A workshop that builds test and demonstration rigs needs a two-deck wheeled base, pushed by hand to a rig and parked there. A driven chuck in one side then turns the rig's shaft, forwards or backwards, at a speed the user sets. There is seldom a mains socket nearby, so the base carries its own rechargeable supply. It travels by van, sometimes on its side.

Users lay finished workpieces on both decks, which must not mark them, and drill their own fixing holes. The upper deck carries an instrument, the lower one a light case. Shanks are changed without tools. When switched off, the load must not turn the output. The base must stay where it is parked. It works indoors, dry, on smooth floors, at 10 to 30 °C. It is a mid-priced tool, so cost matters but does not rule.

| Target | Value |
|---|---|
| Yearly volume | 5 |
| Load on upper deck | 15 kg |
| Upper deck | at least 350 × 350 mm, at most 560 mm high |
| Case between decks | 300 × 300 × 175 mm |
| Width, wheels at any angle | at most 620 mm |
| Mass without load | at most 25 kg |
| Sideways push at upper deck, empty, without tipping | 50 N |
| Output speed, unloaded | 500 rpm |
| Output torque | 1.2 N·m running, 2 N·m starting |
| Running time at 1.2 N·m | 0.4 h |
| Output stops within | 1 s |
| Rough handling | 250 N on output's end; 250 N on stop control; 8 N·m tightening a shank |
| Instrument | 80 mm spigot, four M6 on a 220 mm circle |
| Rig shaft | 172 mm above floor, 80 mm beside the base's middle |
| Rig hub | 8 mm bore, set screw |

The designer's answer:

### What the loads really are

The 15 kg payload is mild. With a base near 20 kg, the total is about 35 kg. On an uneven floor two diagonal wheels may carry it all, 172 N each. Hands are the harder case: 250 N on the output's end, far outside the wall, and a sideways push high on a light base.

Five a year pays for no moulds or dies. Stock sections, cut sheet and bought mechanisms must do the work.

### Choices that set the layout

| Choice | Taken | Alternative | Why it loses |
|---|---|---|---|
| Wheels | four swivel casters outside the box corners | under the box | swivels come in from 207 to about 166 mm off centre; tipping push falls from 65 to 50 N, with no margin |
| Box | flat walls screwed to rails and pillars | bent tub | the posts need pillars anyway, and flat walls can be fitted out on the bench |
| Decks | 18 mm HDPE | 6 mm aluminium | as heavy and stiffer, but it marks workpieces and is harder to drill by hand |
| Drive | complete cordless-drill gearmotor | industrial gearmotor, bearing block, coupling | more pieces to machine and align, and no spindle lock |
| Supply | sealed lead battery, 12 V 7 Ah | lithium pack | lighter, but needs its own protection; the mass limit doesn't ask for it |

The tipping sum takes the worst case, with the wheels trailing inward: 207 − 22 = 185 mm from centre to contact. With an 18 kg mass budget, 177 N × 185 / 503 = 65 N.

### From post to wheel

Each post stands over a 35 mm square pillar, which carries its load down to a caster plate. The swivel lies 293 mm from the centre on the diagonal, the pillar's outer corner 279 mm. With the wheel trailing outward, the plate is weakest beside its rivet hole, 9 mm inside the swivel, where 46 × 4.76 mm is left. It sees 172 N × 31 mm = 5.3 N·m there, so the stress is 5330 / 174 = 31 MPa, low for 6061-T6.

Two dowels locate pillar, floor and caster plate together, and the pillar then squares both walls. Corner strips cover the open wall edges, and their screws clamp the walls to the pillars. The casters are rated at 40 kg each against 17.5 kg, so two leave 45 kg for the light case on the lower deck.

### Plastic decks on a metal frame

HDPE creeps under a tight nut and grows with warmth. The lower deck therefore has 17 mm holes round 16 mm steel sleeves, and the sleeves take the nuts' force. Over 10 K the deck outgrows the frame by about 255 × 0.00013 × 10 = 0.33 mm at each stud; 0.5 mm is free.

The 184 mm posts leave 197 mm between decks and 335 mm between posts. Four countersunk M6 screws hold the top deck. They bear on bare plastic, so creep will slacken them; threadlocker only keeps them from turning out, and sleeves for them are yet to be worked out. Its 82 mm opening clears the instrument's spigot.

The top deck sags. Treated as a 400 mm wide beam over 360 mm, it gives 150 × 360³ / (48 × 900 × 194 400) = 0.8 mm, and bending both ways about doubles that. Creep will add more.

### Turning the shaft

The RS-550 motor runs at 18,000 rpm through 36:1, which gives 500 rpm. At 6.2 mN·m/A, 1.2 A idle current and 80% gear efficiency:

- 8 A gives 6.8 × 0.0062 × 36 × 0.8 = 1.2 N·m.
- The 15 A limit gives 2.5 N·m.

A slip clutch set to 3.5 N·m protects the gears. The roller lock holds the spindle against the load and lets one hand tighten the keyless chuck. A left-hand screw keeps the chuck on in reverse.

The gearbox's own two ball bearings carry the spindle. One turned flange centres the gearbox in a 30 H7 register and bolts to the wall with six M5 screws. It is recessed so that the chuck sits partly inside it, which shortens the overhang.

A hand on the pin pushes 250 N at 58 mm from the wall's inner face, or 14.5 N·m. If a strip of wall as wide as the flange took half above and half below, the stress would be 7250 / 132 = 55 MPa. 5052-H32 yields near 190 MPa. The spindle is worse off: at its thread root, ignoring the support of the chuck's seat, 250 × 68 / 51 = 330 MPa. That needs a hardened spindle and a test.

### Controls, air and wiring

The small controls sit in a well in the rear wall; only the toggle levers end about 1 mm proud. The stop button stands on the wall's face at the chuck's end, 25 mm below the upper rail's edge. If a 30 mm strip carried a 250 N blow alone from that edge, it would see 250 × 25 / 46 = 135 MPa.

One stop contact drops the motor relay, which lays the motor on a brake resistor. The other inhibits the bridge. Neither needs the controller.

Air enters through nine low 8 mm holes in the rear wall and leaves through the hatch cover opposite the chuck. Power leads are 1.5 mm², signal leads 0.25 mm². Those that reach the board end in plugs, and none crosses a moving joint.

### How each piece is made

| Pieces | Material | Process, and what it asks |
|---|---|---|
| Decks | HDPE | routed from plate; flat, through holes |
| Walls, floor, hatch cover | 5052-H32, 3.04 mm | laser-cut, countersunk; one outline for all walls |
| Control well, battery strap | 5052-H32, 1.52 and 3.04 mm | laser-cut and bent; inside radii 2 and 4 mm |
| Rails, strips, battery stops | 6063-T6 angle | sawn, drilled in jigs |
| Pillars | 6061-T6 square bar | sawn, ends milled, drilled and tapped |
| Caster plates | 6061-T6, 4.76 mm | laser-cut, drilled |
| Posts, motor flange | 6061-T6 | turned; posts powder-coated |
| Sleeves, drive pin | stainless 303 | turned |
| Battery pad | foam | cut from sheet |
| Driver board | FR4 | etched and soldered |

Casters, gearmotor, chuck, battery, switches and fasteners are bought.

### Putting it together, and getting back in

1. The floor gets its nuts, standoffs, rails and battery stops, then pillars, caster plates and casters.
2. The board goes in. Each wall is fitted out on the bench, stood against the pillars and screwed on; the strips follow.
3. The gearmotor, already in its flange, goes to the shaft wall, then chuck and pin.
4. Battery, strap and plugs go in, and the hatch closes.
5. Studs, lower deck, sleeves, nuts, posts and top deck finish it.

The battery lifts over its stops and leaves through the 250 × 122 mm hatch. Board and gearmotor fit through it too.

### Check against the brief

| Target | Verdict |
|---|---|
| 5 a year | met: no dedicated moulds or dies |
| 15 kg | strength met: 31 MPa in the caster plates, and 150 × 360 / 4 / 17 172 = 0.8 MPa across the top deck's opening, where HDPE yields above 20 MPa; top deck's creep to be tested |
| Upper deck | met: 400 × 400 mm, 503 mm high |
| Case between decks | met: 335 × 335 × 197 mm |
| Width at most 620 mm | met: 547 mm over outward brake pedals; those bought may each reach 36 mm farther than drawn |
| Mass at most 25 kg | met: the pieces add up to about 20 kg, over my 18 kg budget |
| 50 N push | met: 65 N |
| 500 rpm | met at 12 V; missed below that: about 500 × 10.5 / 12 = 440 rpm when the battery is down to its 10.5 V cut-off, which needs a faster motor or the buyer's yes, not yet in; a knob sets the speed, a switch the direction |
| Torque | starting met: 2.5 N·m; running missed in part: by estimate the motor holds 1.2 N·m for good only from half speed up, and 0.5 N·m near standstill, because its fan slows with it; a separate fan must cool it at every speed, its size to be worked out and tested, at some cost in running time |
| 0.4 h | to be tested: 7 Ah / 8 A = 0.88 h, of which a lead battery gives about half at this rate; cold, age and the separate fan lower that, so a larger one may be needed; an outside charger refills it through a socket in the well |
| Stop within 1 s | to be tested; estimate 0.3 s |
| 250 N on output | wall met; spindle and its bearings to be tested |
| 250 N on stop control | wall met; switch to be tested; the second button's stalk yet to be worked out |
| 8 N·m tightening; output locked when off | to be tested on the bought lock |
| Unmarked workpieces, users' own holes | met by HDPE; under the lower deck a drill has 46 mm before it meets anything but walls, rails and pillars |
| Instrument and hub | met: 82 mm opening for the 80 mm spigot, four 6.6 mm holes on a 220 mm circle, 8 mm pin with a flat for the set screw; the pin's tolerance is yet to be set |
| Rig shaft | position met with casters 65 mm high: 171.8 mm up, 80 mm beside the middle; that height is to be checked on the casters bought; nothing takes up misalignment, so the fit to a rig is to be tested |
| 10 to 30 °C | lower deck's growth met; the top deck has no such play and bends the posts by up to 0.33 mm, to be tested; motor heat to be tested |
| Staying parked | not shown: two casters are of a kind whose pedal locks wheel and swivel, but hard PA6 wheels can slide on a smooth floor; the push they resist is to be tested, and softer treads fitted if they slide; with only the wheels locked, the base could swing on the 22 mm trail and end up to 44 mm away |
| Van, on its side | battery sealed, and held by stops, strap and pad; on the chuck's side the base would rest on the drive pin, so a guard must be designed; shaking to be tested |
| Cost | not costed; to be worked out before release |

One more weak spot: the stop button is 205 mm above the floor, while IEC 60204-1 asks for 600 mm. The whole base is lower than that. Nobody should have to stoop beside a turning chuck to stop it, so a second button, in series with the first, must face up from a stalk on the upper deck, at least 600 mm above the floor. The stalk is yet to be worked out for the 250 N, and takes some room on the deck, where 350 × 350 mm must stay free.

### Low stop, hot motor

The model that follows still has only the low stop button, and a motor cooled by its own fan alone. Both hold up release: the first for safety, the second because the rig needs its torque at low speed too. So do the missing guard for the drive pin and the speed lost as the battery runs down.

design.py (build123d, millimetres) builds the pieces and their assembly, and ends with product, the parts list, where each made piece names the folder of its shop programs. Its other words: bodies: what moves as one, the first standing still; joins: how the copies of a body hold; joints: a tree, each at 0 in the pose drawn; holds_by: the pair that keeps a setting, or hand, or load; stops: copies that meet at the end of a range; couples: gears, screws, belts and cables; rolls: how it runs on the floor; cables: drawn only; order: each copy with the way it comes from, and how far; show: about six seconds of the product at work; along: threaded on before the wire is fixed; carries: the load of its use; yearly: how many are made in a year; spec: the ratings, loads, sizes and flows of such a product; drives: what moves each axis; tools: tool points with their payload; unit: two parts of one bought reducer or screw. Part 1 of 2:

FILE: design.py
"""Two-deck wheeled base: a screwed aluminium box on four swivel casters, two plastic decks, and a battery-driven chuck in one wall."""
import math

from build123d import *


# Stock
SHEET, PLATE = 3.04, 4.76  # the stock gauges nearest to 3 and 4.5
THIN_SHEET = 1.52
BEND_R = {SHEET: 4, THIN_SHEET: 2}
EDGE, SMALL_EDGE = 0.5, 0.3

# Metric screws: pitch, core hole, clearance hole, countersink, keys
PITCH = {4: 0.7, 5: 0.8, 6: 1.0, 12: 1.75}
CORE = {4: 3.3, 5: 4.2, 6: 5.0, 12: 10.2}
CLEAR = {3: 3.2, 4: 4.8, 5: 5.5, 6: 6.6}
SINK = {4: 9.0, 5: 11.2, 6: 13.5}
CAP_KEY, SUNK_KEY = {3: 2.5, 4: 3, 5: 4}, {4: 2.5, 5: 3, 6: 4}
CLINCH_HOLE, CLINCH_D = {4: 5.4, 5: 6.4}, {4: 7.9, 5: 8.7}  # self-clinching nuts
DRILL_POINT = 140

# Casters
WHEEL_D, WHEEL_W = 50, 18
CASTER_H = 65
TRAIL = 22
SWIVEL_R = 293
CASTER_TOP = (50, 68, 2)
CASTER_BOLTS = (36, 54)
CROWN_D, CROWN_Z = 42, (54, 60)
KING_PIN_D = 8
FORK_GAP, FORK_T = 23, 1.8
ROOF_Z, ROOF_END = 51, 33
AXLE_D = 6
PEDAL_PIVOT, PEDAL_PIN_D = (27, 45), 4
PEDAL_W, PEDAL_T, PEDAL_END = 22.4, 1.5, 66
BRAKE_ANGLE = 14
SHOE_R, SHOE_AT = 2.5, 42  # radius of the shoe, and its angle above the axle when it bears
CORNERS = {"near": -45, "right": 45, "far": 135, "left": 225}
TRAILS = {"near": -19, "right": -35, "far": -35, "left": -42}
BRAKED = ("near", "right")

# Caster plates
PLATE_W, PLATE_OUT, PLATE_IN, PLATE_R = 70, 29, 66, 2
RIVET_HOLE = 30
PLATE_SCREW_R, PLATE_SCREW_GAP = 250, 20
DOWEL_D, DOWEL_L, DOWEL_OUT, DOWEL_RADII = 4, 16, 7.5, (240, 258)  # two on each diagonal locate pillar, floor and plate
DOWEL_SEAT, DOWEL_CORE, DOWEL_DEPTH, DOWEL_HOLE = 3.98, 3.8, 10, 4.1  # pressed into the pillar, free in floor and plate

# Box
SIDE = 400
WALL_H = 200
INSIDE = SIDE / 2 - SHEET
WALL_L = 393.5
BOX_Z = CASTER_H + PLATE
FLOOR_Z = BOX_Z + SHEET
LOW_ROW, HIGH_ROW = 14, 172
MID_ROW = (LOW_ROW + HIGH_ROW) / 2
HIGH_SCREWS = (-135, 0, 135)
LOW_SCREWS = (-62.5, 62.5)
CORNER_SCREW = 188
STRIP_LEG, STRIP_T = 25, 3
STRIP_SCREW = SIDE / 2 + STRIP_T - CORNER_SCREW
RAIL_L, RAIL_LEG, RAIL_T, UPPER_RAIL_H = 312, 20, 5, 40
FLOOR_SCREWS, RAIL_SCREW = (-120, 0, 120), 12
PILLAR, PILLAR_H = 35, WALL_H - SHEET
PILLAR_SCREW = INSIDE - CORNER_SCREW
SIDE_THREAD, PLATE_THREAD = (7.2, 9.5), (14, 17)  # tapped and drilled depths in the pillar

# Hatch opposite the chuck, for battery, board, plugs and gearmotor
HATCH, HATCH_ROW, HATCH_R = (250, 122), 91, 10
COVER, COVER_R, COVER_SCREWS = (290, 140), 6, (270, 92)
VENT_D, VENT_PITCH, VENT_COUNT = 8, 20, 9
INLET_ROW, COVER_VENT_GAP = 34, 98  # air comes in low in the rear wall; the cover has a high row of vents either way up

# Decks and posts
DECK_T, DECK_R = 18, 2
POST_AT = 180
POST_D, POST_L = 25, 184
POST_FOOT_THREAD, POST_HEAD_THREAD = (25, 31), (20, 24)
STUD_L, STUD_IN, STUD_THREAD = 70, 20, (23, 29)
SLEEVE_D, SLEEVE_BORE, SLEEVE_HOLE = 16, 12.5, 17  # the holes let the plastic grow with warmth
WASHER_T, NUT_H = 2.5, 10.8
OPENING_D, PAYLOAD_PCD = 82, 220
DECK_Z = BOX_Z + WALL_H
POST_Z = DECK_Z + DECK_T + WASHER_T + NUT_H
TOP_Z = POST_Z + POST_L + DECK_T

# Spindle module: heights run outward along the shaft from the wall's inner face
SHAFT_Y, SHAFT_H = -80, 102
SPARE_HOLE = 6
WALL_BORE = 41
FLANGE_PCD = 72
FLANGE_D, FLANGE_T = 86, 10
PILOT_D, PILOT_H = 40.7, 2.5
RECESS_D, RECESS_Z = 37, -11
BOSS_D, GEARBOX_Z, REGISTER_D = 62, -18, 30  # the register is H7 and centres the gearbox
GEARBOX_PCD, COUNTERBORE_D, COUNTERBORE_H = 52, 8, 5
GEARBOX_PILOT_D, GEARBOX_PILOT_H = 29.97, 6
LUG_PLATE, LUG_T, LUG_R = 46, 8, 4.5
GEARBOX_D, GEARBOX_L = 44, 62
CLUTCH_D, CLUTCH_Z, CLUTCH_STEPS = 50, (-12, -30), 16
LOCK_D, LOCK_Z, ROLLER_D = 24, (-26, -36), 4
CARRIER_D, CARRIER_END = 28, -44
SPINDLE_D, COLLAR_D, COLLAR_Z = 12, 16, -10
NOSE_D, NOSE_PITCH, NOSE_END, NOSE_LEAD = 9.525, 25.4 / 24, 3, 0.8  # 3/8-24 UNF chuck thread
NOSE_THREAD = (11, 14)  # M5 left-hand
MOTOR_D, MOTOR_L, MOTOR_TABS, MOTOR_TAB_L = 38.5, 57, 26, 7  # RS-550 can
RATIO, MOTOR_RPM = 36, 18000
SENSOR, SENSOR_Z = (6, 3, 12), -24  # thermistor on the can
CHUCK_D, CHUCK_BACK, CHUCK_FRONT, CHUCK_RING_D, CHUCK_MOUTH = 38, 3.5, 44.5, 34, 20
CHUCK_WEB, CHUCK_BORE, JAW_L = (4, 8), 11, 20
CHUCK_FLUTES = 10
PIN_D, PIN_L, PIN_END = 8, 40, 58
PIN_FLAT, PIN_FLAT_L, PIN_TIP = 3.5, 10, 2  # for the set screw of the driven hub

# Battery
BATTERY, BATTERY_PLAY = (151, 65, 94), 0.7  # 12 V 7 Ah case, each size within 1; play on each side
BATTERY_AT, BATTERY_ANGLE = (-70, -25), -90  # lengthwise behind the hatch, where it balances the drive
BATTERY_TABS, BATTERY_TAB = (-70, 22.5, 98), (6.3, 0.8)
RECEPTACLE, RECEPTACLE_DEPTH = (20, 9.5, 5), 8
STOP_L, STOP_SCREWS = 80, (-25, 25)
STOP_Y = BATTERY[1] / 2 + BATTERY_PLAY
PAD, PAD_R, PAD_GAP = (110, 25, 20), 2, 13.5
STRAP_W, STRAP_FOOT, STRAP_SCREW = 25, 28, 96
STRAP_SPAN, STRAP_H = BATTERY[0] + 2 * BATTERY_PLAY, BATTERY[2] + PAD_GAP
FOOT_WASHER_T, FOOT_SCREW_L = 1, 16  # the screws catch by 3 mm before the pad is squeezed

# Driver board
BOARD, BOARD_R, BOARD_SCREWS, BOARD_PROP = (120, 90, 1.6), 3, (110, 80), 15  # a fifth screw stands beside the panel's socket
STANDOFF_D, STANDOFF_L = 4.2, 12
BOARD_AT = (-95, 128, BOX_Z + STANDOFF_L)
SOCKET_AT = {"supply": (-54, -27, 90), "motor": (53, -19, 90), "stop": (52, 24, -90), "panel": (-3, 40, 0), "sensor": (28, 40, 0)}  # x, y, angle
POLES = {"supply": 2, "motor": 2, "stop": 4, "panel": 8, "sensor": 2}
POWER_PITCH, POWER_PIN, SIGNAL_PITCH = 5, 1.8, 2.5  # XT30 and JST XH
POWER_PLUG_H, SIGNAL_PLUG_H = 20, 10
SHELL_T, PLUG_GRIP = 0.7, 0.04

# Well in the rear wall, which keeps the controls from standing out
WELL_X, WELL_ROW, WELL_L, WELL_SPAN, WELL_DEPTH, WELL_FLANGE = -28, 100, 250, 64, 20, 22
WELL_END_W, WELL_END_H, WELL_NECK = 56, 19.5, 2
WELL_SCREWS, WELL_SCREW_ROWS = (-110, 0, 110), 92
WELL_MOUTH, WELL_MOUTH_R = (246, 60), 6
# Controls: place along the well, hole, depth to the end of the terminals
CONTROLS = {"lamp": (104, 8.3, 18), "direction": (72, 12.3, 33), "speed": (31, 10.3, 24), "main": (-7, 12.3, 33),
            "fuse": (-43, 12.3, 45), "charge fuse": (-77, 12.3, 45), "charge": (-109, 8.3, 13)}
TAB_PITCH, PIN_PITCH = 7, 3
WELL_CLIPS, WELL_CLIP_DROP = {"controls": 10, "supply": -62}, 23
FLOOR_CLIPS = {"motor": (15, 20, 90), "stop": (50, 152, 0)}  # x, y, angle
CLIP_BASE, CLIP_LOOP = (13, 2), (10, 9)

# Stop button: on the face of the rear wall, at the chuck's end
STOP_BUTTON_X, STOP_BUTTON_ROW, STOP_BUTTON_HOLE, STOP_SWITCH_DEPTH = 132, 135, 22.3, 48

STANDING = (Align.CENTER, Align.CENTER, Align.MIN)
HANGING = (Align.CENTER, Align.CENTER, Align.MAX)
FROM_CORNER = (Align.MIN, Align.MIN, Align.MIN)


def polar(radius, angle):
    return radius * math.cos(math.radians(angle)), radius * math.sin(math.radians(angle))


def ring_of(pcd, count, first):
    return [polar(pcd / 2, first + 360 * k / count) for k in range(count)]


def grid_of(length, width):
    return [(x * length / 2, y * width / 2) for x in (-1, 1) for y in (-1, 1)]


def turned_by(point, angle):
    place = Vector(*point).rotate(Axis.Z, angle)
    return place.X, place.Y


def by_battery(x, y):
    x, y = turned_by((x, y), BATTERY_ANGLE)
    return BATTERY_AT[0] + x, BATTERY_AT[1] + y


# Hole patterns that two or more pieces share
QUARTERS = (0, 90, 180, 270)
POSTS = grid_of(2 * POST_AT, 2 * POST_AT)
PAYLOAD_HOLES = ring_of(PAYLOAD_PCD, 4, 0)
WALL_SUNK = [(u, HIGH_ROW) for u in HIGH_SCREWS] + [(u, LOW_ROW) for u in LOW_SCREWS]
WALL_PLAIN = [(u, v) for u in (-CORNER_SCREW, CORNER_SCREW) for v in (LOW_ROW, MID_ROW, HIGH_ROW)]
FLANGE_HOLES = ring_of(FLANGE_PCD, 6, 30)
GEARBOX_HOLES = ring_of(GEARBOX_PCD, 4, 45)
SHAFT_WALL_HOLES = [(SHAFT_Y, SHAFT_H, WALL_BORE), (-SHAFT_Y, SHAFT_H, SPARE_HOLE),
                    *[(SHAFT_Y + u, SHAFT_H + v, CLEAR[5]) for u, v in FLANGE_HOLES]]
VENTS = [(k - (VENT_COUNT - 1) / 2) * VENT_PITCH for k in range(VENT_COUNT)]
REAR_WALL_HOLES = [(-STOP_BUTTON_X, STOP_BUTTON_ROW, STOP_BUTTON_HOLE), *[(u, INLET_ROW, VENT_D) for u in VENTS]]
COVER_VENTS = [(u, side * COVER_VENT_GAP / 2) for side in (-1, 1) for u in VENTS]
HATCH_WINDOW, WELL_WINDOW = ((0, HATCH_ROW), HATCH, HATCH_R), ((-WELL_X, WELL_ROW), WELL_MOUTH, WELL_MOUTH_R)
COVER_HOLES = grid_of(*COVER_SCREWS)
HATCH_NUTS = [(u, HATCH_ROW + v) for u, v in COVER_HOLES]
WELL_NUTS = [(side * WELL_SCREW_ROWS / 2, y) for side in (-1, 1) for y in WELL_SCREWS]
WELL_SUNK = [(-WELL_X - y, WELL_ROW - x) for x, y in WELL_NUTS]
CASTER_HOLES = grid_of(*CASTER_BOLTS)
PLATE_HOLES = [(PLATE_SCREW_R - SWIVEL_R, side * PLATE_SCREW_GAP / 2) for side in (-1, 1)]
PLATE_DOWELS = [(radius - SWIVEL_R, 0) for radius in DOWEL_RADII]
FLOOR_PLATE_HOLES, FLOOR_DOWELS = [[turned_by((SWIVEL_R + x, y), angle) for angle in CORNERS.values() for x, y in holes] for holes in (PLATE_HOLES, PLATE_DOWELS)]
FLOOR_SUNK = [turned_by((u, RAIL_SCREW - INSIDE), angle) for angle in QUARTERS for u in FLOOR_SCREWS]
FLOOR_SUNK += [by_battery(x, side * (STOP_Y + RAIL_SCREW)) for side in (-1, 1) for x in STOP_SCREWS]
STRAP_HOLES = [(side * STRAP_SCREW, 0) for side in (-1, 1)]
STRAP_NUTS = [by_battery(x, y) for x, y in STRAP_HOLES]
BOARD_HOLES = [*grid_of(*BOARD_SCREWS), (BOARD_PROP, BOARD_SCREWS[1] / 2)]
STANDOFFS = [(BOARD_AT[0] + x, BOARD_AT[1] + y) for x, y in BOARD_HOLES]


def half_section(*points):
    """The outline (radius, height) of a round piece."""
    with BuildSketch(Plane.XZ) as sketch:
        Polygon(*points, align=None)
    return sketch.sketch


def angle_section(plane, width, height, wall):
    with BuildSketch(plane) as sketch:
        Polygon((0, 0), (width, 0), (width, wall), (wall, wall), (wall, height), (0, height), align=None)
    return sketch.sketch


def hat_section(span, height, foot, sheet):
    """Bent sheet with both feet on z = 0; span and height are taken inside."""
    inner, outer, radius = span / 2, span / 2 + sheet, BEND_R[sheet]
    with BuildSketch(Plane.XZ) as sketch:
        Polygon((0, height), (inner, height), (inner, 0), (inner + foot, 0), (inner + foot, sheet), (outer, sheet), (outer, height + sheet), (0, height + sheet), align=None)
        for corner, r in (((inner, height), radius), ((outer, sheet), radius), ((inner, 0), radius + sheet), ((outer, height + sheet), radius + sheet)):
            fillet(sketch.vertices().sort_by_distance(corner)[0], r)
        mirror(about=Plane.YZ)
    return sketch.sketch


def hexagon(flats, z):
    with BuildSketch(Plane.XY.offset(z)) as sketch:
        RegularPolygon(flats / 2, 6, major_radius=False)
    return sketch.sketch


def cut_round(d, depth):
    Cylinder(d / 2, depth, align=HANGING, mode=Mode.SUBTRACT)


def cut_sunk(size, depth):
    """A clearance hole with its 90 degree countersink."""
    cut_round(CLEAR[size], depth)
    Cone(0, SINK[size] / 2, SINK[size] / 2, align=HANGING, mode=Mode.SUBTRACT)


def cut_blind_thread(size, tapped, drilled):
    core = CORE[size] / 2
    point = core / math.tan(math.radians(DRILL_POINT / 2))
    with BuildPart() as hole:
        revolve(half_section((0, 0), (size / 2, 0), (size / 2, -tapped), (core, -tapped), (core, -drilled), (0, -drilled - point)), Axis.Z)
    add(hole.part, mode=Mode.SUBTRACT)


def facing(origin, normal):
    return Plane(origin, z_dir=normal).location


# ---------------------------------------------------------------- decks and posts

def make_top_deck():
    with BuildPart() as deck:
        Box(SIDE, SIDE, DECK_T, align=HANGING)
        fillet(deck.edges().filter_by(Axis.Z), DECK_R)
        cut_round(OPENING_D, DECK_T)
        chamfer(deck.edges().group_by(Axis.Z)[-1], EDGE)
        with Locations(*PAYLOAD_HOLES):
            cut_round(CLEAR[6], DECK_T)
        with Locations(*POSTS):
            cut_sunk(6, DECK_T)
    return deck.part


def make_lower_deck():
    with BuildPart() as deck:
        Box(SIDE, SIDE, DECK_T, align=HANGING)
        fillet(deck.edges().filter_by(Axis.Z), DECK_R)
        chamfer(deck.edges().group_by(Axis.Z)[-1], EDGE)
        with Locations(*POSTS):
            cut_round(SLEEVE_HOLE, DECK_T)
    return deck.part


def make_post():
    with BuildPart() as post:
        Cylinder(POST_D / 2, POST_L, align=STANDING)
        chamfer(post.edges().filter_by(GeomType.CIRCLE), EDGE)
        with Locations((0, 0, POST_L)):
            cut_blind_thread(6, *POST_HEAD_THREAD)
        with Locations(Rot(180, 0, 0)):
            cut_blind_thread(12, *POST_FOOT_THREAD)
    return post.part


def tube(outside, bore, length):
    with BuildPart() as ring:
        Cylinder(outside / 2, length, align=STANDING)
        Hole(bore / 2)
        chamfer(ring.edges().filter_by(GeomType.CIRCLE), SMALL_EDGE)
    return ring.part


def make_deck_sleeve():
    """Takes the nut's load, so that the plastic does not creep."""
    return tube(SLEEVE_D, SLEEVE_BORE, DECK_T)


# ---------------------------------------------------------------- box

def wall(openings=(), sunk=(), window=None):
    """A wall, its outer face up and its lower edge on the X axis."""
    with BuildPart() as panel:
        Box(WALL_L, WALL_H, SHEET, align=(Align.CENTER, Align.MIN, Align.MIN))
        with Locations(*[(u, v, SHEET) for u, v in (*WALL_SUNK, *sunk)]):
            cut_sunk(4, SHEET)
        with Locations(*WALL_PLAIN):
            Hole(CLEAR[4] / 2)
        for u, v, d in openings:
            with Locations((u, v)):
                Hole(d / 2)
        if window:
            middle, size, radius = window
            with BuildSketch():
                with Locations(middle):
                    RectangleRounded(*size, radius)
            extrude(amount=SHEET, mode=Mode.SUBTRACT)
    return panel.part


def make_side_wall():
    return wall()


def make_shaft_wall():
    return wall(SHAFT_WALL_HOLES)


def make_rear_wall():
    return wall(REAR_WALL_HOLES, WELL_SUNK, WELL_WINDOW)


def make_hatch_wall():
    return wall([(u, v, CLINCH_HOLE[4]) for u, v in HATCH_NUTS], window=HATCH_WINDOW)


def make_hatch_cover():
    """Lies on the wall, level with the corner strips."""
    with BuildPart() as cover:
        with BuildSketch():
            RectangleRounded(*COVER, COVER_R)
            with Locations(*COVER_VENTS):
                Circle(VENT_D / 2, mode=Mode.SUBTRACT)
        extrude(amount=SHEET)
        with Locations(*[(u, v, SHEET) for u, v in COVER_HOLES]):
            cut_sunk(4, SHEET)
    return cover.part


def make_control_well():
    """Its flanges lie on the rear wall at z = 0; Z points into the box and Y along the wall."""
    radius, back = BEND_R[THIN_SHEET], WELL_DEPTH + THIN_SHEET
    inner, rim = WELL_L / 2 + WELL_NECK + radius, WELL_DEPTH - WELL_END_H
    with BuildPart() as well:
        extrude(hat_section(WELL_SPAN, WELL_DEPTH, WELL_FLANGE, THIN_SHEET), WELL_L / 2, both=True)
        # A flap closes each end
        with BuildSketch(Plane.YZ) as end:
            Polygon((WELL_L / 2, WELL_DEPTH), (inner, WELL_DEPTH), (inner, rim), (inner + THIN_SHEET, rim), (inner + THIN_SHEET, back), (WELL_L / 2, back), align=None)
            fillet(end.vertices().sort_by_distance((inner, WELL_DEPTH))[0], radius)
            fillet(end.vertices().sort_by_distance((inner + THIN_SHEET, back))[0], radius + THIN_SHEET)
            mirror(about=Plane.YZ)
        extrude(amount=WELL_END_W / 2, both=True)
        with Locations(*WELL_NUTS):
            Hole(CLINCH_HOLE[4] / 2)
        for y, hole, depth in CONTROLS.values():
            with Locations((0, y, back)):
                cut_round(hole, THIN_SHEET)
    return well.part


def make_floor_plate():
    with BuildPart() as floor:
        Box(WALL_L, WALL_L, SHEET, align=STANDING)
        with Locations(*[Pos(x, y) * Rot(180, 0, 0) for x, y in FLOOR_SUNK]):
            cut_sunk(4, SHEET)
        for places, d in ((FLOOR_PLATE_HOLES, CLEAR[5]), (FLOOR_DOWELS, DOWEL_HOLE), (STRAP_NUTS, CLINCH_HOLE[5]), (STANDOFFS, STANDOFF_D)):
            with Locations(*places):
                Hole(d / 2)
    return floor.part


STRIP_HOLES = [(at, way) for z in (LOW_ROW, MID_ROW, HIGH_ROW)
               for at, way in (((STRIP_SCREW, 0, z), (0, -1, 0)), ((0, STRIP_SCREW, z), (-1, 0, 0)))]


def make_corner_strip():
    with BuildPart() as strip:
        extrude(angle_section(Plane.XY, STRIP_LEG, STRIP_LEG, STRIP_T), WALL_H, dir=(0, 0, 1))
        with Locations(*[facing(*hole) for hole in STRIP_HOLES]):
            cut_sunk(4, STRIP_T)
    return strip.part


def wall_holes(places, z):
    return [((u, 0, z), (0, -1, 0)) for u in places]


def foot_holes(places):
    return [((u, RAIL_SCREW, 0), (0, 0, -1)) for u in places]


UPPER_RAIL_HOLES = wall_holes(HIGH_SCREWS, WALL_H - HIGH_ROW)
LOWER_RAIL_HOLES = wall_holes(LOW_SCREWS, LOW_ROW - SHEET) + foot_holes(FLOOR_SCREWS)
STOP_HOLES = foot_holes(STOP_SCREWS)


def rail(length, height, holes):
    """A length of angle along X, tapped M4."""
    with BuildPart() as angle:
        extrude(angle_section(Plane.YZ, RAIL_LEG, height, RAIL_T), length / 2, both=True)
        with Locations(*[facing(*hole) for hole in holes]):
            cut_round(4, RAIL_T)
    return angle.part


def make_upper_rail():
    return rail(RAIL_L, UPPER_RAIL_H, UPPER_RAIL_HOLES)


def make_lower_rail():
    return rail(RAIL_L, RAIL_LEG, LOWER_RAIL_HOLES)


def make_battery_stop():
    return rail(STOP_L, RAIL_LEG, STOP_HOLES)


PILLAR_SIDE_HOLES = [hole for z in (LOW_ROW - SHEET, MID_ROW - SHEET, HIGH_ROW - SHEET)
                     for hole in (((PILLAR_SCREW, 0, z), (0, -1, 0)), ((0, PILLAR_SCREW, z), (-1, 0, 0)))]
PILLAR_FOOT_HOLES, PILLAR_DOWELS = [[((INSIDE + x, INSIDE + y, 0), (0, 0, -1)) for x, y in holes if x < 0 and y < 0] for holes in (FLOOR_PLATE_HOLES, FLOOR_DOWELS)]
STUD_HOLE = ((INSIDE - POST_AT, INSIDE - POST_AT, PILLAR_H), (0, 0, 1))


def make_corner_pillar():
    """Stands dowelled on the floor, squares the two walls that lie against it, and takes the post's load down to the caster."""
    with BuildPart() as pillar:
        Box(PILLAR, PILLAR, PILLAR_H, align=FROM_CORNER)
        with Locations(facing(*STUD_HOLE)):
            cut_blind_thread(12, *STUD_THREAD)
        with Locations(*[facing(*hole) for hole in PILLAR_FOOT_HOLES]):
            cut_blind_thread(5, *PLATE_THREAD)
        with Locations(*[facing(*hole) for hole in PILLAR_DOWELS]):
            cut_round(DOWEL_SEAT, DOWEL_DEPTH)
        with Locations(*[facing(*hole) for hole in PILLAR_SIDE_HOLES]):
            cut_blind_thread(4, *SIDE_THREAD)
    return pillar.part


def make_caster_plate():
    """The swivel axis is the origin; X points away from the box."""
    with BuildPart() as plate:
        with BuildSketch():
            with Locations(((PLATE_OUT - PLATE_IN) / 2, 0)):
                RectangleRounded(PLATE_OUT + PLATE_IN, PLATE_W, PLATE_R)
        extrude(amount=PLATE)
        Hole(RIVET_HOLE / 2)
        with Locations(*CASTER_HOLES):
            Hole(CLEAR[5] / 2)
        with Locations(*PLATE_DOWELS):
            Hole(DOWEL_HOLE / 2)
        with Locations(*[Pos(x, y) * Rot(180, 0, 0) for x, y in PLATE_HOLES]):
            cut_sunk(5, PLATE)
    return plate.part


# ---------------------------------------------------------------- casters (bought): z from the floor, X toward the trail

AXLE_AT = (TRAIL, WHEEL_D / 2)


def make_caster_top():
    length, width, thick = CASTER_TOP
    race = CROWN_Z[1] + 0.05
    cup = CROWN_Z[0] - 0.05
    with BuildPart() as top:
        with BuildSketch(Plane.XY.offset(CASTER_H)):
            RectangleRounded(length, width, 5)
            Circle(RIVET_HOLE / 2, mode=Mode.SUBTRACT)
            with Locations(*CASTER_HOLES):
                Circle(CLEAR[5] / 2, mode=Mode.SUBTRACT)
        extrude(amount=-thick)
        # Dished race, rivet head, king pin and lower cup
        revolve(half_section((0, CASTER_H - 0.6), (5, CASTER_H - 1), (7, CASTER_H - 2), (7, CASTER_H - 3.2), (10, CASTER_H - 3.2),
                             (14, CASTER_H), (20, CASTER_H), (20, race + 1), (19, race), (KING_PIN_D / 2, race),
                             (KING_PIN_D / 2, cup), (10.5, cup), (9, cup - 2), (0, cup - 2)), Axis.Z)
    return top.part


def make_caster_fork():
    with BuildPart() as fork:
        # Two legs under a roof
        with BuildSketch(Plane.XZ):
            with BuildLine():
                Polyline((-15, CROWN_Z[0]), (-15, ROOF_Z - 3), (TRAIL - 5, AXLE_AT[1] - 5))
                ThreePointArc((TRAIL - 5, AXLE_AT[1] - 5), (TRAIL + 3, AXLE_AT[1] - 6.5), (TRAIL + 7, AXLE_AT[1]))
                Polyline((TRAIL + 7, AXLE_AT[1]), (ROOF_END, PEDAL_PIVOT[1]), (ROOF_END, ROOF_Z + FORK_T),
                         (CROWN_D / 2, ROOF_Z + FORK_T), (CROWN_D / 2 - 4, CROWN_Z[0]), (-15, CROWN_Z[0]))
            make_face()
        extrude(amount=FORK_GAP / 2 + FORK_T, both=True)
        with Locations((0, 0, ROOF_Z)):
            Box(4 * ROOF_END, FORK_GAP, ROOF_Z, align=HANGING, mode=Mode.SUBTRACT)
        with Locations((0, 0, CROWN_Z[0])):
            cut_round(FORK_GAP - 1, CROWN_Z[0] - ROOF_Z)
        # Crown round the ball races
        revolve(half_section((KING_PIN_D / 2 + 0.04, CROWN_Z[0]), (CROWN_D / 2, CROWN_Z[0]), (CROWN_D / 2, CROWN_Z[1] - 1.5),
                             (CROWN_D / 2 - 1.5, CROWN_Z[1]), (KING_PIN_D / 2 + 0.04, CROWN_Z[1])), Axis.Z)
        for (x, z), d in ((AXLE_AT, AXLE_D), (PEDAL_PIVOT, PEDAL_PIN_D + 0.08)):
            with Locations(facing((x, 0, z), (0, 1, 0))):
                Hole(d / 2)
    return fork.part


def make_caster_axle():
    """Bolt, sleeve and nut, along Z."""
    outer = FORK_GAP / 2 + FORK_T
    with BuildPart() as axle:
        Cylinder(AXLE_D / 2, 2 * outer + 9)
        Cylinder(AXLE_D / 2 + 1, FORK_GAP)
        extrude(hexagon(10, outer), 3.2)
        extrude(hexagon(10, -outer), -4.5)
    return axle.part


def make_caster_wheel():
    with BuildPart() as wheel:
        Cylinder(WHEEL_D / 2, WHEEL_W)
        fillet(wheel.edges().filter_by(GeomType.CIRCLE), 3)
        for side in (-1, 1):
            revolve(half_section((8, side * WHEEL_W / 2), (9, side * 6), (18, side * 6), (19, side * WHEEL_W / 2)), Axis.Z, mode=Mode.SUBTRACT)
        Cylinder(7, FORK_GAP - 0.4)
        Hole(AXLE_D / 2 + 1.04)
    return wheel.part


def make_brake_pedal():
    """A channel astride the wheel, with a shoe under its web."""
    x, z = polar(WHEEL_D / 2 + SHOE_R, SHOE_AT)
    x, z = turned_by((AXLE_AT[0] + x - PEDAL_PIVOT[0], AXLE_AT[1] + z - PEDAL_PIVOT[1]), BRAKE_ANGLE)
    shoe = (PEDAL_PIVOT[0] + x, PEDAL_PIVOT[1] + z)
    web = ROOF_Z - PEDAL_T
    with BuildPart() as pedal:
        with BuildSketch(Plane.XZ):
            Polygon(PEDAL_PIVOT, (PEDAL_PIVOT[0], PEDAL_PIVOT[1] - 4), (ROOF_END + 1, web - 4), (ROOF_END + 1, ROOF_Z), (ROOF_END - 3, ROOF_Z), align=None)
            with Locations(PEDAL_PIVOT):
                Circle(4)
        extrude(amount=PEDAL_W / 2, both=True)
        with Locations((0, 0, web)):
            Box(2 * PEDAL_END, PEDAL_W - 2 * PEDAL_T, web, align=HANGING, mode=Mode.SUBTRACT)
        with Locations((ROOF_END, 0, web)):
            Box(PEDAL_END - ROOF_END - 4, PEDAL_W - 4, PEDAL_T, align=(Align.MIN, Align.CENTER, Align.MIN))
        with BuildSketch(Plane.XZ):
            with Locations(shoe):
                Circle(SHOE_R)
                Rectangle(SHOE_R, web - shoe[1], align=(Align.CENTER, Align.MIN))
        extrude(amount=5, both=True)
        for side in (-1, 1):
            with Locations(facing((PEDAL_PIVOT[0], side * PEDAL_W / 2, PEDAL_PIVOT[1]), (0, side, 0))):
                Cylinder(PEDAL_PIN_D / 2, FORK_T + 1, align=STANDING)
    return pedal.part


def make_pedal_cap():
    start = ROOF_END + 1
    with BuildPart() as cap:
        with BuildSketch(Plane.XY.offset(ROOF_Z + 1.5)) as plan:
            with Locations((start, 0)):
                Rectangle(PEDAL_END - start, PEDAL_W + 1, align=(Align.MIN, Align.CENTER))
            fillet(plan.vertices().group_by(Axis.X)[-1], 7)
        extrude(amount=-5)
        fillet(cap.edges().group_by(Axis.Z)[-1], 1.2)
        with Locations((start, 0, ROOF_Z)):
            Box(PEDAL_END - start - 4, PEDAL_W - 4, PEDAL_T, align=(Align.MIN, Align.CENTER, Align.MAX), mode=Mode.SUBTRACT)
            Box(12, 11, 5, align=(Align.MIN, Align.CENTER, Align.MAX), mode=Mode.SUBTRACT)
    return cap.part


# ---------------------------------------------------------------- spindle module: Z along the shaft, Y up

FLANGE_OUTSIDE = [(PILOT_D / 2 - EDGE, PILOT_H), (PILOT_D / 2, PILOT_H - EDGE), (PILOT_D / 2, 0), (FLANGE_D / 2 - EDGE, 0), (FLANGE_D / 2, -EDGE),
                  (FLANGE_D / 2, -FLANGE_T + EDGE), (FLANGE_D / 2 - EDGE, -FLANGE_T), (BOSS_D / 2, -FLANGE_T),
                  (BOSS_D / 2, GEARBOX_Z + EDGE), (BOSS_D / 2 - EDGE, GEARBOX_Z)]
FLANGE_INSIDE = [(REGISTER_D / 2 + EDGE, GEARBOX_Z), (REGISTER_D / 2, GEARBOX_Z + EDGE), (REGISTER_D / 2, RECESS_Z),
                 (RECESS_D / 2, RECESS_Z), (RECESS_D / 2, PILOT_H - EDGE), (RECESS_D / 2 + EDGE, PILOT_H)]


def make_motor_flange():
    """Piloted in the wall; it carries the gearmotor in its register, and the wall covers the heads of the gearbox's screws."""
    with BuildPart() as flange:
        revolve(half_section(*FLANGE_OUTSIDE, *FLANGE_INSIDE), Axis.Z)
        with Locations(*FLANGE_HOLES):
            cut_round(5, FLANGE_T)
        with Locations(*GEARBOX_HOLES):
            cut_round(CLEAR[4], -GEARBOX_Z)
            cut_round(COUNTERBORE_D, COUNTERBORE_H)
    return flange.part


def make_drive_pin():
    with BuildPart() as pin:
        Cylinder(PIN_D / 2, PIN_L, align=HANGING)
        chamfer(pin.edges().filter_by(GeomType.CIRCLE), EDGE)
        with Locations((0, -PIN_FLAT, -PIN_TIP)):
            Box(PIN_D, PIN_D, PIN_FLAT_L, align=(Align.CENTER, Align.MAX, Align.MAX), mode=Mode.SUBTRACT)
    return pin.part


def make_chuck_body():
    """Threaded body, nose and three jaws, closed on the pin."""
    nose = CHUCK_MOUTH / 2 - 1.5
    with BuildPart() as body:
        revolve(half_section((NOSE_D / 2, COLLAR_Z), (CHUCK_RING_D / 2, COLLAR_Z), (CHUCK_RING_D / 2, CHUCK_BACK), (14, CHUCK_BACK), (14, 24),
                             (nose, 36), (nose, CHUCK_FRONT - 1.5), (nose - 1.5, CHUCK_FRONT), (CHUCK_BORE / 2, CHUCK_FRONT), (CHUCK_BORE / 2, CHUCK_WEB[1]),
                             (CLEAR[5] / 2, CHUCK_WEB[1]), (CLEAR[5] / 2, CHUCK_WEB[0]), (NOSE_D / 2, CHUCK_WEB[0])), Axis.Z)
        with BuildSketch(Plane.XY.offset(CHUCK_FRONT)):
            with PolarLocations(0, 3, start_angle=90):
                Rectangle(CHUCK_BORE / 2 + 0.5, 5, align=(Align.MIN, Align.CENTER))
            Circle(PIN_D / 2 - 0.02, mode=Mode.SUBTRACT)
        extrude(amount=-JAW_L)
    return body.part


def make_chuck_sleeve():
    radius, mouth = CHUCK_D / 2, CHUCK_MOUTH / 2
    with BuildPart() as sleeve:
        with BuildSketch(Plane.XZ):
            with BuildLine():
                Polyline((mouth + 2, CHUCK_FRONT), (mouth, CHUCK_FRONT), (mouth, 36), (14, 24), (14, CHUCK_BACK), (radius, CHUCK_BACK), (radius, 20))
                taper = TangentArc((radius, 20), (radius - 3, CHUCK_FRONT - 3.5), tangent=(0, 1))
                TangentArc(taper @ 1, (mouth + 2, CHUCK_FRONT), tangent=taper % 1)
            make_face()
        revolve(axis=Axis.Z)
        # Grip flutes
        with BuildSketch(Plane.XY.offset(CHUCK_BACK + 5)):
            with PolarLocations(radius + 5.3, CHUCK_FLUTES):
                Circle(6)
        extrude(amount=CHUCK_FRONT, mode=Mode.SUBTRACT)
    return sleeve.part


def make_gearbox_case():
    """A cordless drill's gearbox, from its mounting face back: spindle bearings, clutch ring, lock ring and ring gear."""
    bore, room = SPINDLE_D / 2 + 0.02, CARRIER_D / 2 + 1
    with BuildPart() as case:
        with BuildSketch():
            RectangleRounded(LUG_PLATE, LUG_PLATE, LUG_R)
        extrude(amount=-LUG_T)
        revolve(half_section((0, GEARBOX_PILOT_H), (GEARBOX_PILOT_D / 2 - EDGE, GEARBOX_PILOT_H), (GEARBOX_PILOT_D / 2, GEARBOX_PILOT_H - EDGE),
                             (GEARBOX_PILOT_D / 2, -LUG_T), (GEARBOX_D / 2, -LUG_T), (GEARBOX_D / 2, -GEARBOX_L), (0, -GEARBOX_L)), Axis.Z)
        with BuildSketch(Plane.XY.offset(CLUTCH_Z[0])):
            Circle(CLUTCH_D / 2)
            with PolarLocations(CLUTCH_D / 2 + 1, CLUTCH_STEPS):
                Circle(2, mode=Mode.SUBTRACT)
        extrude(amount=CLUTCH_Z[1] - CLUTCH_Z[0])
        revolve(half_section((0, GEARBOX_PILOT_H), (bore, GEARBOX_PILOT_H), (bore, LOCK_Z[0]), (LOCK_D / 2, LOCK_Z[0]), (LOCK_D / 2, LOCK_Z[1]), (room, LOCK_Z[1]),
                             (room, CARRIER_END), (bore, CARRIER_END), (bore, -GEARBOX_L), (0, -GEARBOX_L)), Axis.Z, mode=Mode.SUBTRACT)
        with Locations(*GEARBOX_HOLES):
            cut_round(4, LUG_T)
    return case.part


def make_gearbox_output():
    """The drill spindle, with its nose and the chuck's seat, the lock's anvil and three rollers, and the last planet carrier."""
    nose, seat, play = NOSE_END - GEARBOX_Z, COLLAR_Z - GEARBOX_Z, 0.1
    roller = (LOCK_D - ROLLER_D) / 2 - play
    with BuildPart() as output:
        revolve(half_section((0, nose), (NOSE_D / 2 - NOSE_LEAD, nose), (NOSE_D / 2, nose - NOSE_LEAD), (NOSE_D / 2, seat), (COLLAR_D / 2, seat),
                             (COLLAR_D / 2, GEARBOX_PILOT_H + play), (SPINDLE_D / 2, GEARBOX_PILOT_H + play), (SPINDLE_D / 2, LOCK_Z[1] - play),
                             (CARRIER_D / 2, LOCK_Z[1] - play), (CARRIER_D / 2, CARRIER_END + play), (4.3, CARRIER_END + play),
                             (4.3, CARRIER_END + 3), (0, CARRIER_END + 3)), Axis.Z)
        with BuildSketch(Plane.XY.offset(LOCK_Z[0] - play)):
            RegularPolygon(roller - ROLLER_D / 2 + play, 6, major_radius=False)
            with PolarLocations(roller, 3, start_angle=30):
                Circle(ROLLER_D / 2)
        extrude(amount=LOCK_Z[1] - LOCK_Z[0])
        with Locations((0, 0, nose)):
            cut_blind_thread(5, *NOSE_THREAD)
    return output.part


def make_motor_case():
    with BuildPart() as case:
        revolve(half_section((1.62, 0), (MOTOR_D / 2, 0), (MOTOR_D / 2, -MOTOR_L + 1), (MOTOR_D / 2 - 1, -MOTOR_L), (6.5, -MOTOR_L), (6.5, -MOTOR_L - 4),
                             (1.62, -MOTOR_L - 4), (1.62, -MOTOR_L + 6), (12.5, -MOTOR_L + 6), (12.5, -4), (1.62, -4)), Axis.Z)
        with Locations(*[(side * MOTOR_TABS / 2, 0, -MOTOR_L) for side in (-1, 1)]):
            Box(0.8, 4.8, MOTOR_TAB_L, align=HANGING)
        # Cooling slots
        with Locations((0, 0, -MOTOR_L + 12)):
            with PolarLocations(MOTOR_D / 2, 2):
                Box(16, 10, 4, mode=Mode.SUBTRACT)
    return case.part


def make_motor_rotor():
    """Armature, shaft and sun pinion."""
    with BuildPart() as rotor:
        revolve(half_section((0, 20.5), (4, 20.5), (4, 4), (1.59, 4), (1.59, -4.1), (12, -4.1), (12, -38), (5, -38), (5, -MOTOR_L + 6.1),
                             (1.59, -MOTOR_L + 6.1), (1.59, -MOTOR_L - 5), (0, -MOTOR_L - 5)), Axis.Z)
    return rotor.part


def make_thermistor():
    """A flat probe that lies on top of the motor's can."""
    width, height, length = SENSOR
    with BuildPart() as probe:
        with BuildSketch():
            with Locations((0, MOTOR_D / 2 + height)):
                Rectangle(width, 2 * height, align=(Align.CENTER, Align.MAX))
            Circle(MOTOR_D / 2, mode=Mode.SUBTRACT)
        extrude(amount=length)
    return probe.part


# ---------------------------------------------------------------- battery and electrics

def make_battery():
    with BuildPart() as battery:
        Box(*BATTERY, align=STANDING)
        fillet(battery.edges().filter_by(Axis.Z), 2)
        x, y, z = BATTERY_TABS
        with Locations(*[(x + 10, side * y, BATTERY[2]) for side in (-1, 1)]):
            Box(1, BATTERY_TAB[0], z - BATTERY[2], align=STANDING)
        with Locations(*[(x, side * y, z) for side in (-1, 1)]):
            Box(10.5, *BATTERY_TAB, align=(Align.MIN, Align.CENTER, Align.CENTER))
    return battery.part


def make_receptacle():
    """Fully insulated; the tip of the battery's tab lies at the origin."""
    with BuildPart() as receptacle:
        with Locations((RECEPTACLE_DEPTH, 0, 0)):
            Box(*RECEPTACLE, align=(Align.MAX, Align.CENTER, Align.CENTER))
        Box(RECEPTACLE_DEPTH, *[size - PLUG_GRIP for size in BATTERY_TAB], align=(Align.MIN, Align.CENTER, Align.CENTER), mode=Mode.SUBTRACT)
    return receptacle.part


def make_battery_strap():
    with BuildPart() as strap:
        extrude(hat_section(STRAP_SPAN, STRAP_H, STRAP_FOOT, SHEET), STRAP_W / 2, both=True)
        with Locations(*STRAP_HOLES):
            Hole(CLEAR[6] / 2)
    return strap.part


def make_battery_pad():
    with BuildPart() as pad:
        with BuildSketch():
            RectangleRounded(*PAD[:2], PAD_R)
        extrude(amount=PAD[2])
    return pad.part


def make_driver_board():
    with BuildPart() as board:
        with BuildSketch():
            RectangleRounded(*BOARD[:2], BOARD_R)
            with Locations(*BOARD_HOLES):
                Circle(CLEAR[3] / 2, mode=Mode.SUBTRACT)
            with Locations(*[Pos(x, y) * Rot(0, 0, angle) for x, y, angle in (SOCKET_AT["supply"], SOCKET_AT["motor"])]):
                with GridLocations(POWER_PITCH, 0, 2, 1):
                    Circle(POWER_PIN / 2, mode=Mode.SUBTRACT)
        extrude(amount=BOARD[2])
    return board.part


def keyed_outline(length, width, z):
    """A plug's section: two cut corners let it in one way only."""
    with BuildSketch(Plane.XY.offset(z)) as outline:
        Rectangle(length, width)
        chamfer(outline.vertices().group_by(Axis.X)[0], width / 4)
    return outline.sketch


def socket(length, width, height):
    with BuildPart() as shell:
        Box(length, width, height, align=STANDING)
        extrude(keyed_outline(length - 2 * SHELL_T, width - 2 * SHELL_T, 2), height, mode=Mode.SUBTRACT)
    return shell.part


def plug(length, width, depth, height):
    with BuildPart() as body:
        extrude(keyed_outline(length - 2 * SHELL_T + PLUG_GRIP, width - 2 * SHELL_T + PLUG_GRIP, 2), depth - 2)
        extrude(keyed_outline(length, width, depth), height - depth)
    return body.part


def signal_shell(name):
    """Length, width and height of a JST XH socket."""
    return (POLES[name] - 1) * SIGNAL_PITCH + 4.9, 5.8, 7


def tabs(count, depth, row=0):
    """Solder tabs in a row, which end at that depth behind the panel."""
    with Locations(*[((k - (count - 1) / 2) * TAB_PITCH, row * TAB_PITCH, -depth) for k in range(count)]):
        Box(0.8, 4.8, 9, align=STANDING)


def toggle_switch(poles):
    depth = CONTROLS["main"][2]
    with BuildPart() as switch:
        with Locations((0, 0, -THIN_SHEET)):
            Box(28, 16, depth - THIN_SHEET - 8, align=HANGING)
            Cylinder(6, 12, align=STANDING)
        Cone(2, 3, 24, align=STANDING)
        tabs(poles, depth)
    return switch.part


def make_stop_switch():
    """A pair of tabs for each of its two contacts."""
    depth = STOP_SWITCH_DEPTH
    with BuildPart() as switch:
        revolve(half_section((0, 8), (14, 8), (15, 7), (15, 0), (11, 0), (11, -18), (10, -18), (10, 8 - depth), (0, 8 - depth)), Axis.Z)
        for row in (-0.5, 0.5):
            tabs(2, depth, row)
    return switch.part


def make_stop_button():
    """The head stands 26 off the wall, and has 8 of room for its stroke of 5."""
    with BuildPart() as button:
        revolve(half_section((0, 8), (9, 8), (9, 16), (20, 18), (20, 26), (0, 26)), Axis.Z)
        fillet(button.edges().group_by(Axis.Z)[-1], 5)
    return button.part


def make_speed_pot():
    depth = CONTROLS["speed"][2]
    with BuildPart() as pot:
        revolve(half_section((0, 18), (3, 18), (3, 6), (5, 6), (5, -THIN_SHEET), (12, -THIN_SHEET), (12, 8 - depth), (0, 8 - depth)), Axis.Z)
        tabs(3, depth)
    return pot.part


def make_speed_knob():
    with BuildPart() as knob:
        revolve(half_section((0, 18), (3, 18), (3, 7), (13, 7), (13, 9), (10, 10), (9, 22), (0, 22)), Axis.Z)
        with Locations((0, 5, 22)):
            Box(1, 8, 0.5, align=HANGING, mode=Mode.SUBTRACT)
    return knob.part


def make_fuse_holder():
    depth = CONTROLS["fuse"][2]
    with BuildPart() as holder:
        revolve(half_section((0, 11), (6, 11), (6.5, 3), (8, 3), (8, 0), (6, 0), (6, -14), (5.2, -14), (5.2, 8 - depth), (0, 8 - depth)), Axis.Z)
        tabs(2, depth)
    return holder.part


def make_charge_socket():
    with BuildPart() as jack:
        revolve(half_section((0, -7), (2.8, -7), (2.8, 2), (5, 2), (5, 0), (4, 0), (4, -8), (3.25, -8), (3.25, -13), (0, -13)), Axis.Z)
    return jack.part


def make_status_lamp():
    depth = CONTROLS["lamp"][2]
    with BuildPart() as lamp:
        revolve(half_section((0, 5), (2.5, 5), (2.5, 2.5), (4, 2.5), (5, 0), (4, 0), (4, -12), (3.25, -12), (3.25, -depth), (0, -depth)), Axis.Z)
        fillet(lamp.edges().group_by(Axis.Z)[-1], 2)
    return lamp.part


def make_cable_clip():
    """A self-adhesive base with a loop; the leads run along X."""
    with BuildPart() as clip:
        Box(CLIP_BASE[0], CLIP_BASE[0], CLIP_BASE[1], align=STANDING)
        with Locations((0, 0, CLIP_BASE[1])):
            Box(6, CLIP_LOOP[0] + 3, CLIP_LOOP[1] + 1.5, align=STANDING)
            Box(6, *CLIP_LOOP, align=STANDING, mode=Mode.SUBTRACT)
    return clip.part


# ---------------------------------------------------------------- fasteners

def sunk_screw(size, length):
    """ISO 10642."""
    head = 1.12 * size
    with BuildPart() as screw:
        revolve(half_section((0, 0), (head, 0), (size / 2, size / 2 - head), (size / 2, 0.1 * size - length), (0.4 * size, -length), (0, -length)), Axis.Z)
        extrude(hexagon(SUNK_KEY[size], 0), -0.44 * size, mode=Mode.SUBTRACT)
    return screw.part


def cap_screw(size, length, head_d=None):
    """ISO 4762, unless the head is given."""
    head = (head_d or 1.5 * size + 1) / 2
    with BuildPart() as screw:
        revolve(half_section((0, size), (head - 0.4, size), (head, size - 0.4), (head, 0), (size / 2, 0), (size / 2, 0.12 * size - length),
                             (0.38 * size, -length), (0, -length)), Axis.Z)
        extrude(hexagon(CAP_KEY[size], size), -0.55 * size, mode=Mode.SUBTRACT)
    return screw.part


def pan_screw(size, length, head_d, head_h):
    """ISO 7045."""
    with BuildPart() as screw:
        Cylinder(head_d / 2, head_h, align=STANDING)
        fillet(screw.edges().group_by(Axis.Z)[-1], 0.45 * head_h)
        Cylinder(size / 2, length, align=HANGING)
        with Locations(Pos(0, 0, head_h), Pos(0, 0, head_h) * Rot(0, 0, 90)):
            Box(size, 0.2 * size, 0.55 * head_h, align=HANGING, mode=Mode.SUBTRACT)
    return screw.part


def make_dowel():
    """ISO 2338."""
    with BuildPart() as dowel:
        Cylinder(DOWEL_D / 2, DOWEL_L, align=STANDING)
        chamfer(dowel.edges().filter_by(GeomType.CIRCLE), EDGE)
    return dowel.part


def nut(size, flats, height, collar=0):
    corner = flats / math.sqrt(3) + 0.01
    bevel = 0.06 * flats
    with BuildPart() as hexnut:
        extrude(hexagon(flats, 0), height)
        revolve(half_section((0, 0), (flats / 2 - 0.1, 0), (corner, bevel), (corner, height - bevel), (flats / 2 - 0.1, height), (0, height)), Axis.Z, mode=Mode.INTERSECT)
        if collar:
            Cylinder(flats / 2 - 0.4, height + collar, align=STANDING)
        Hole(size / 2)
    return hexnut.part


def washer(bore, outside, thick):
    with BuildPart() as ring:
        Cylinder(outside / 2, thick, align=STANDING)
        Hole(bore / 2)
    return ring.part


def make_stud():
    with BuildPart() as stud:
        Cylinder(6, STUD_L, align=HANGING)
        chamfer(stud.edges().filter_by(GeomType.CIRCLE), 0.6)
    return stud.part


def clinch_nut(size):
    with BuildPart() as clinch:
        Cylinder(CLINCH_D[size] / 2, 2, align=STANDING)
        Cylinder(CLINCH_HOLE[size] / 2, 0.9, align=HANGING)
        Hole(size / 2)
    return clinch.part


# ---------------------------------------------------------------- places

FLIP = Rot(180, 0, 0)
WALLS = [Rot(0, 0, angle) * Pos(0, -INSIDE, BOX_Z) * Rot(90, 0, 0) for angle in QUARTERS]
SIDE_WALL, SHAFT_WALL, REAR_WALL, HATCH_WALL = WALLS
SWIVELS = {name: Rot(0, 0, angle) * Pos(SWIVEL_R, 0, 0) for name, angle in CORNERS.items()}
FORKS = {name: Pos(place.position) * Rot(0, 0, TRAILS[name]) for name, place in SWIVELS.items()}
AXLES = {name: place * Pos(AXLE_AT[0], 0, AXLE_AT[1]) * Rot(-90, 0, 0) for name, place in FORKS.items()}
MODULE = SHAFT_WALL * Pos(SHAFT_Y, SHAFT_H, 0)
MOTOR = MODULE * Pos(0, 0, GEARBOX_Z - GEARBOX_L)
WELL = REAR_WALL * Pos(-WELL_X, WELL_ROW) * FLIP * Rot(0, 0, 90)
PANEL = {name: REAR_WALL * Pos(-WELL_X - y, WELL_ROW, -WELL_DEPTH) for name, (y, hole, depth) in CONTROLS.items()}
STOP_BUTTON = REAR_WALL * Pos(-STOP_BUTTON_X, STOP_BUTTON_ROW, SHEET)
BEHIND = Pos(0, 0, -THIN_SHEET) * FLIP
SOCKETS = {name: Pos(BOARD_AT) * Pos(x, y, BOARD[2]) * Rot(0, 0, angle) for name, (x, y, angle) in SOCKET_AT.items()}
BAY = Pos(*BATTERY_AT, FLOOR_Z) * Rot(0, 0, BATTERY_ANGLE)
TERMINALS = {pole: BAY * Pos(BATTERY_TABS[0], side * BATTERY_TABS[1], BATTERY_TABS[2]) for pole, side in (("plus", -1), ("minus", 1))}
CLIPS = {name: REAR_WALL * Pos(-WELL_X - y, WELL_ROW - WELL_CLIP_DROP, -WELL_DEPTH) * BEHIND for name, y in WELL_CLIPS.items()}
CLIPS |= {name: Pos(x, y, FLOOR_Z) * Rot(0, 0, angle) for name, (x, y, angle) in FLOOR_CLIPS.items()}

if __name__ == "__main__":
    strip, post, sleeve, stud = make_corner_strip(), make_post(), make_deck_sleeve(), make_stud()

    upper_rail, lower_rail, battery_stop = make_upper_rail(), make_lower_rail(), make_battery_stop()
    pillar, dowel, caster_plate = make_corner_pillar(), make_dowel(), make_caster_plate()
    caster_top, fork, axle, wheel = make_caster_top(), make_caster_fork(), make_caster_axle(), make_caster_wheel()
    pedal, pedal_cap = make_brake_pedal(), make_pedal_cap()
    wall_screw, corner_screw, plate_screw, deck_screw = sunk_screw(4, 8), sunk_screw(4, 12), sunk_screw(5, 20), sunk_screw(6, 35)
    caster_screw, foot_screw, gearbox_screw = cap_screw(5, 14), cap_screw(5, FOOT_SCREW_L), cap_screw(4, 20)
    flange_screw, board_screw, socket_nut = pan_screw(5, 12, 9.5, 3.7), cap_screw(3, 6), nut(8, 13, 4)
    caster_nut, post_nut, panel_nut, post_washer = nut(5, 8, 4.7, 1.5), nut(12, 18, NUT_H), nut(12, 18, 6), washer(13, 24, WASHER_T)
    floor_nut, cover_nut, foot_washer, standoff = clinch_nut(5), clinch_nut(4), washer(5.3, 10, FOOT_WASHER_T), washer(3, STANDOFF_D, STANDOFF_L)
    clip, receptacle, fuse_holder = make_cable_clip(), make_receptacle(), make_fuse_holder()
    power_socket, power_plug = socket(10.2, 5.2, 10), plug(10.2, 5.2, 10, POWER_PLUG_H)
    outer_corner = SIDE / 2 + STRIP_T

    assembly = Compound(children=[
        Pos(0, 0, BOX_Z) * make_floor_plate(),  # Floor plate-1
        SIDE_WALL * make_side_wall(),  # Side wall-1
        SHAFT_WALL * make_shaft_wall(),  # Shaft wall-1
        REAR_WALL * make_rear_wall(),  # Rear wall-1
        HATCH_WALL * make_hatch_wall(),  # Hatch wall-1
        *[Rot(0, 0, a) * Pos(0, -INSIDE, FLOOR_Z) * lower_rail for a in QUARTERS],  # Lower rail
        *[Rot(0, 0, a) * Pos(0, -INSIDE, DECK_Z) * Rot(0, 180, 0) * upper_rail for a in QUARTERS],  # Upper rail
        *[Rot(0, 0, a + 135) * Pos(-INSIDE, -INSIDE, FLOOR_Z) * pillar for a in CORNERS.values()],  # Corner pillar
        *[Pos(x, y, FLOOR_Z - DOWEL_OUT) * dowel for x, y in FLOOR_DOWELS],  # Dowel
        *[Rot(0, 0, a + 135) * Pos(-outer_corner, -outer_corner, BOX_Z) * strip for a in CORNERS.values()],  # Corner strip
        *[place * Pos(u, v, SHEET) * wall_screw for place in WALLS for u, v in WALL_SUNK],  # Wall screw
        *[place * Pos(u, v, SHEET + STRIP_T) * corner_screw for place in WALLS for u, v in WALL_PLAIN],  # Corner screw
        *[Pos(x, y, BOX_Z) * FLIP * wall_screw for x, y in FLOOR_SUNK],  # Floor screw
        *[Pos(x, y, BOX_Z) * FLIP * floor_nut for x, y in STRAP_NUTS],  # Floor nut
        *[Pos(x, y, BOX_Z) * standoff for x, y in STANDOFFS],  # Standoff
        HATCH_WALL * Pos(0, HATCH_ROW, SHEET) * make_hatch_cover(),  # Hatch cover-1
        *[HATCH_WALL * Pos(u, v) * FLIP * cover_nut for u, v in HATCH_NUTS],  # Cover nut
        *[HATCH_WALL * Pos(u, v, 2 * SHEET) * wall_screw for u, v in HATCH_NUTS],  # Cover screw
        WELL * make_control_well(),  # Control well-1
        *[WELL * Pos(x, y, THIN_SHEET) * cover_nut for x, y in WELL_NUTS],  # Well nut
        *[REAR_WALL * Pos(u, v, SHEET) * wall_screw for u, v in WELL_SUNK],  # Well screw

        *[place * Pos(0, 0, CASTER_H) * caster_plate for place in SWIVELS.values()],  # Caster plate
        *[Pos(x, y, CASTER_H) * FLIP * plate_screw for x, y in FLOOR_PLATE_HOLES],  # Plate screw
        *[place * caster_top for place in SWIVELS.values()],  # Caster top
        *[place * fork for place in FORKS.values()],  # Caster fork
        *[place * axle for place in AXLES.values()],  # Caster axle
        *[place * wheel for place in AXLES.values()],  # Caster wheel
        *[FORKS[name] * pedal for name in BRAKED],  # Brake pedal
        *[FORKS[name] * pedal_cap for name in BRAKED],  # Pedal cap
        *[place * Pos(x, y, BOX_Z) * caster_screw for place in SWIVELS.values() for x, y in CASTER_HOLES],  # Caster screw
        *[place * Pos(x, y, CASTER_H - CASTER_TOP[2]) * FLIP * caster_nut for place in SWIVELS.values() for x, y in CASTER_HOLES],  # Caster nut

        Pos(0, 0, DECK_Z + DECK_T) * make_lower_deck(),  # Lower deck-1
        *[Pos(x, y, DECK_Z - STUD_IN + STUD_L) * stud for x, y in POSTS],  # Stud
        *[Pos(x, y, DECK_Z) * sleeve for x, y in POSTS],  # Deck sleeve
        *[Pos(x, y, DECK_Z + DECK_T) * post_washer for x, y in POSTS],  # Post washer
        *[Pos(x, y, POST_Z - NUT_H) * post_nut for x, y in POSTS],  # Post nut
        *[Pos(x, y, POST_Z) * post for x, y in POSTS],  # Post
        Pos(0, 0, TOP_Z) * make_top_deck(),  # Top deck-1
        *[Pos(x, y, TOP_Z) * deck_screw for x, y in POSTS],  # Deck screw

        MODULE * make_motor_flange(),  # Motor flange-1
        *[MODULE * Pos(x, y, SHEET) * flange_screw for x, y in FLANGE_HOLES],  # Flange screw
        *[MODULE * Pos(x, y, -COUNTERBORE_H) * gearbox_screw for x, y in GEARBOX_HOLES],  # Gearbox screw
        MODULE * Pos(0, 0, GEARBOX_Z) * make_gearbox_case(),  # Gearbox case-1
        MODULE * Pos(0, 0, GEARBOX_Z) * make_gearbox_output(),  # Gearbox output-1
        MOTOR * make_motor_case(),  # Motor case-1
        MOTOR * make_motor_rotor(),  # Motor rotor-1
        MOTOR * Pos(0, 0, SENSOR_Z) * make_thermistor(),  # Thermistor-1
        MODULE * make_chuck_body(),  # Chuck body-1
        MODULE * make_chuck_sleeve(),  # Chuck sleeve-1
        MODULE * Pos(0, 0, CHUCK_WEB[1]) * cap_screw(5, 14, 7.5),  # Chuck screw-1
        MODULE * Pos(0, 0, PIN_END) * make_drive_pin(),  # Drive pin-1

        BAY * make_battery(),  # Battery-1
        *[place * receptacle for place in TERMINALS.values()],  # Receptacle
        *[BAY * Rot(0, 0, a) * Pos(0, -STOP_Y) * Rot(0, 0, 180) * battery_stop for a in (0, 180)],  # Battery stop
        BAY * Pos(0, 0, STRAP_H - PAD[2]) * make_battery_pad(),  # Battery pad-1
        BAY * make_battery_strap(),  # Battery strap-1
        *[Pos(x, y, FLOOR_Z + SHEET) * foot_washer for x, y in STRAP_NUTS],  # Foot washer
        *[Pos(x, y, FLOOR_Z + SHEET + FOOT_WASHER_T) * foot_screw for x, y in STRAP_NUTS],  # Foot screw
        Pos(BOARD_AT) * make_driver_board(),  # Driver board-1
        *[Pos(x, y, BOARD_AT[2] + BOARD[2]) * board_screw for x, y in STANDOFFS],  # Board screw
        SOCKETS["supply"] * power_socket,  # Supply socket-1
        SOCKETS["supply"] * power_plug,  # Supply plug-1
        SOCKETS["motor"] * power_socket,  # Motor socket-1
        SOCKETS["motor"] * power_plug,  # Motor plug-1
        SOCKETS["stop"] * socket(*signal_shell("stop")),  # Stop socket-1
        SOCKETS["stop"] * plug(*signal_shell("stop"), SIGNAL_PLUG_H),  # Stop plug-1
        SOCKETS["panel"] * socket(*signal_shell("panel")),  # Panel socket-1
        SOCKETS["panel"] * plug(*signal_shell("panel"), SIGNAL_PLUG_H),  # Panel plug-1
        SOCKETS["sensor"] * socket(*signal_shell("sensor")),  # Sensor socket-1
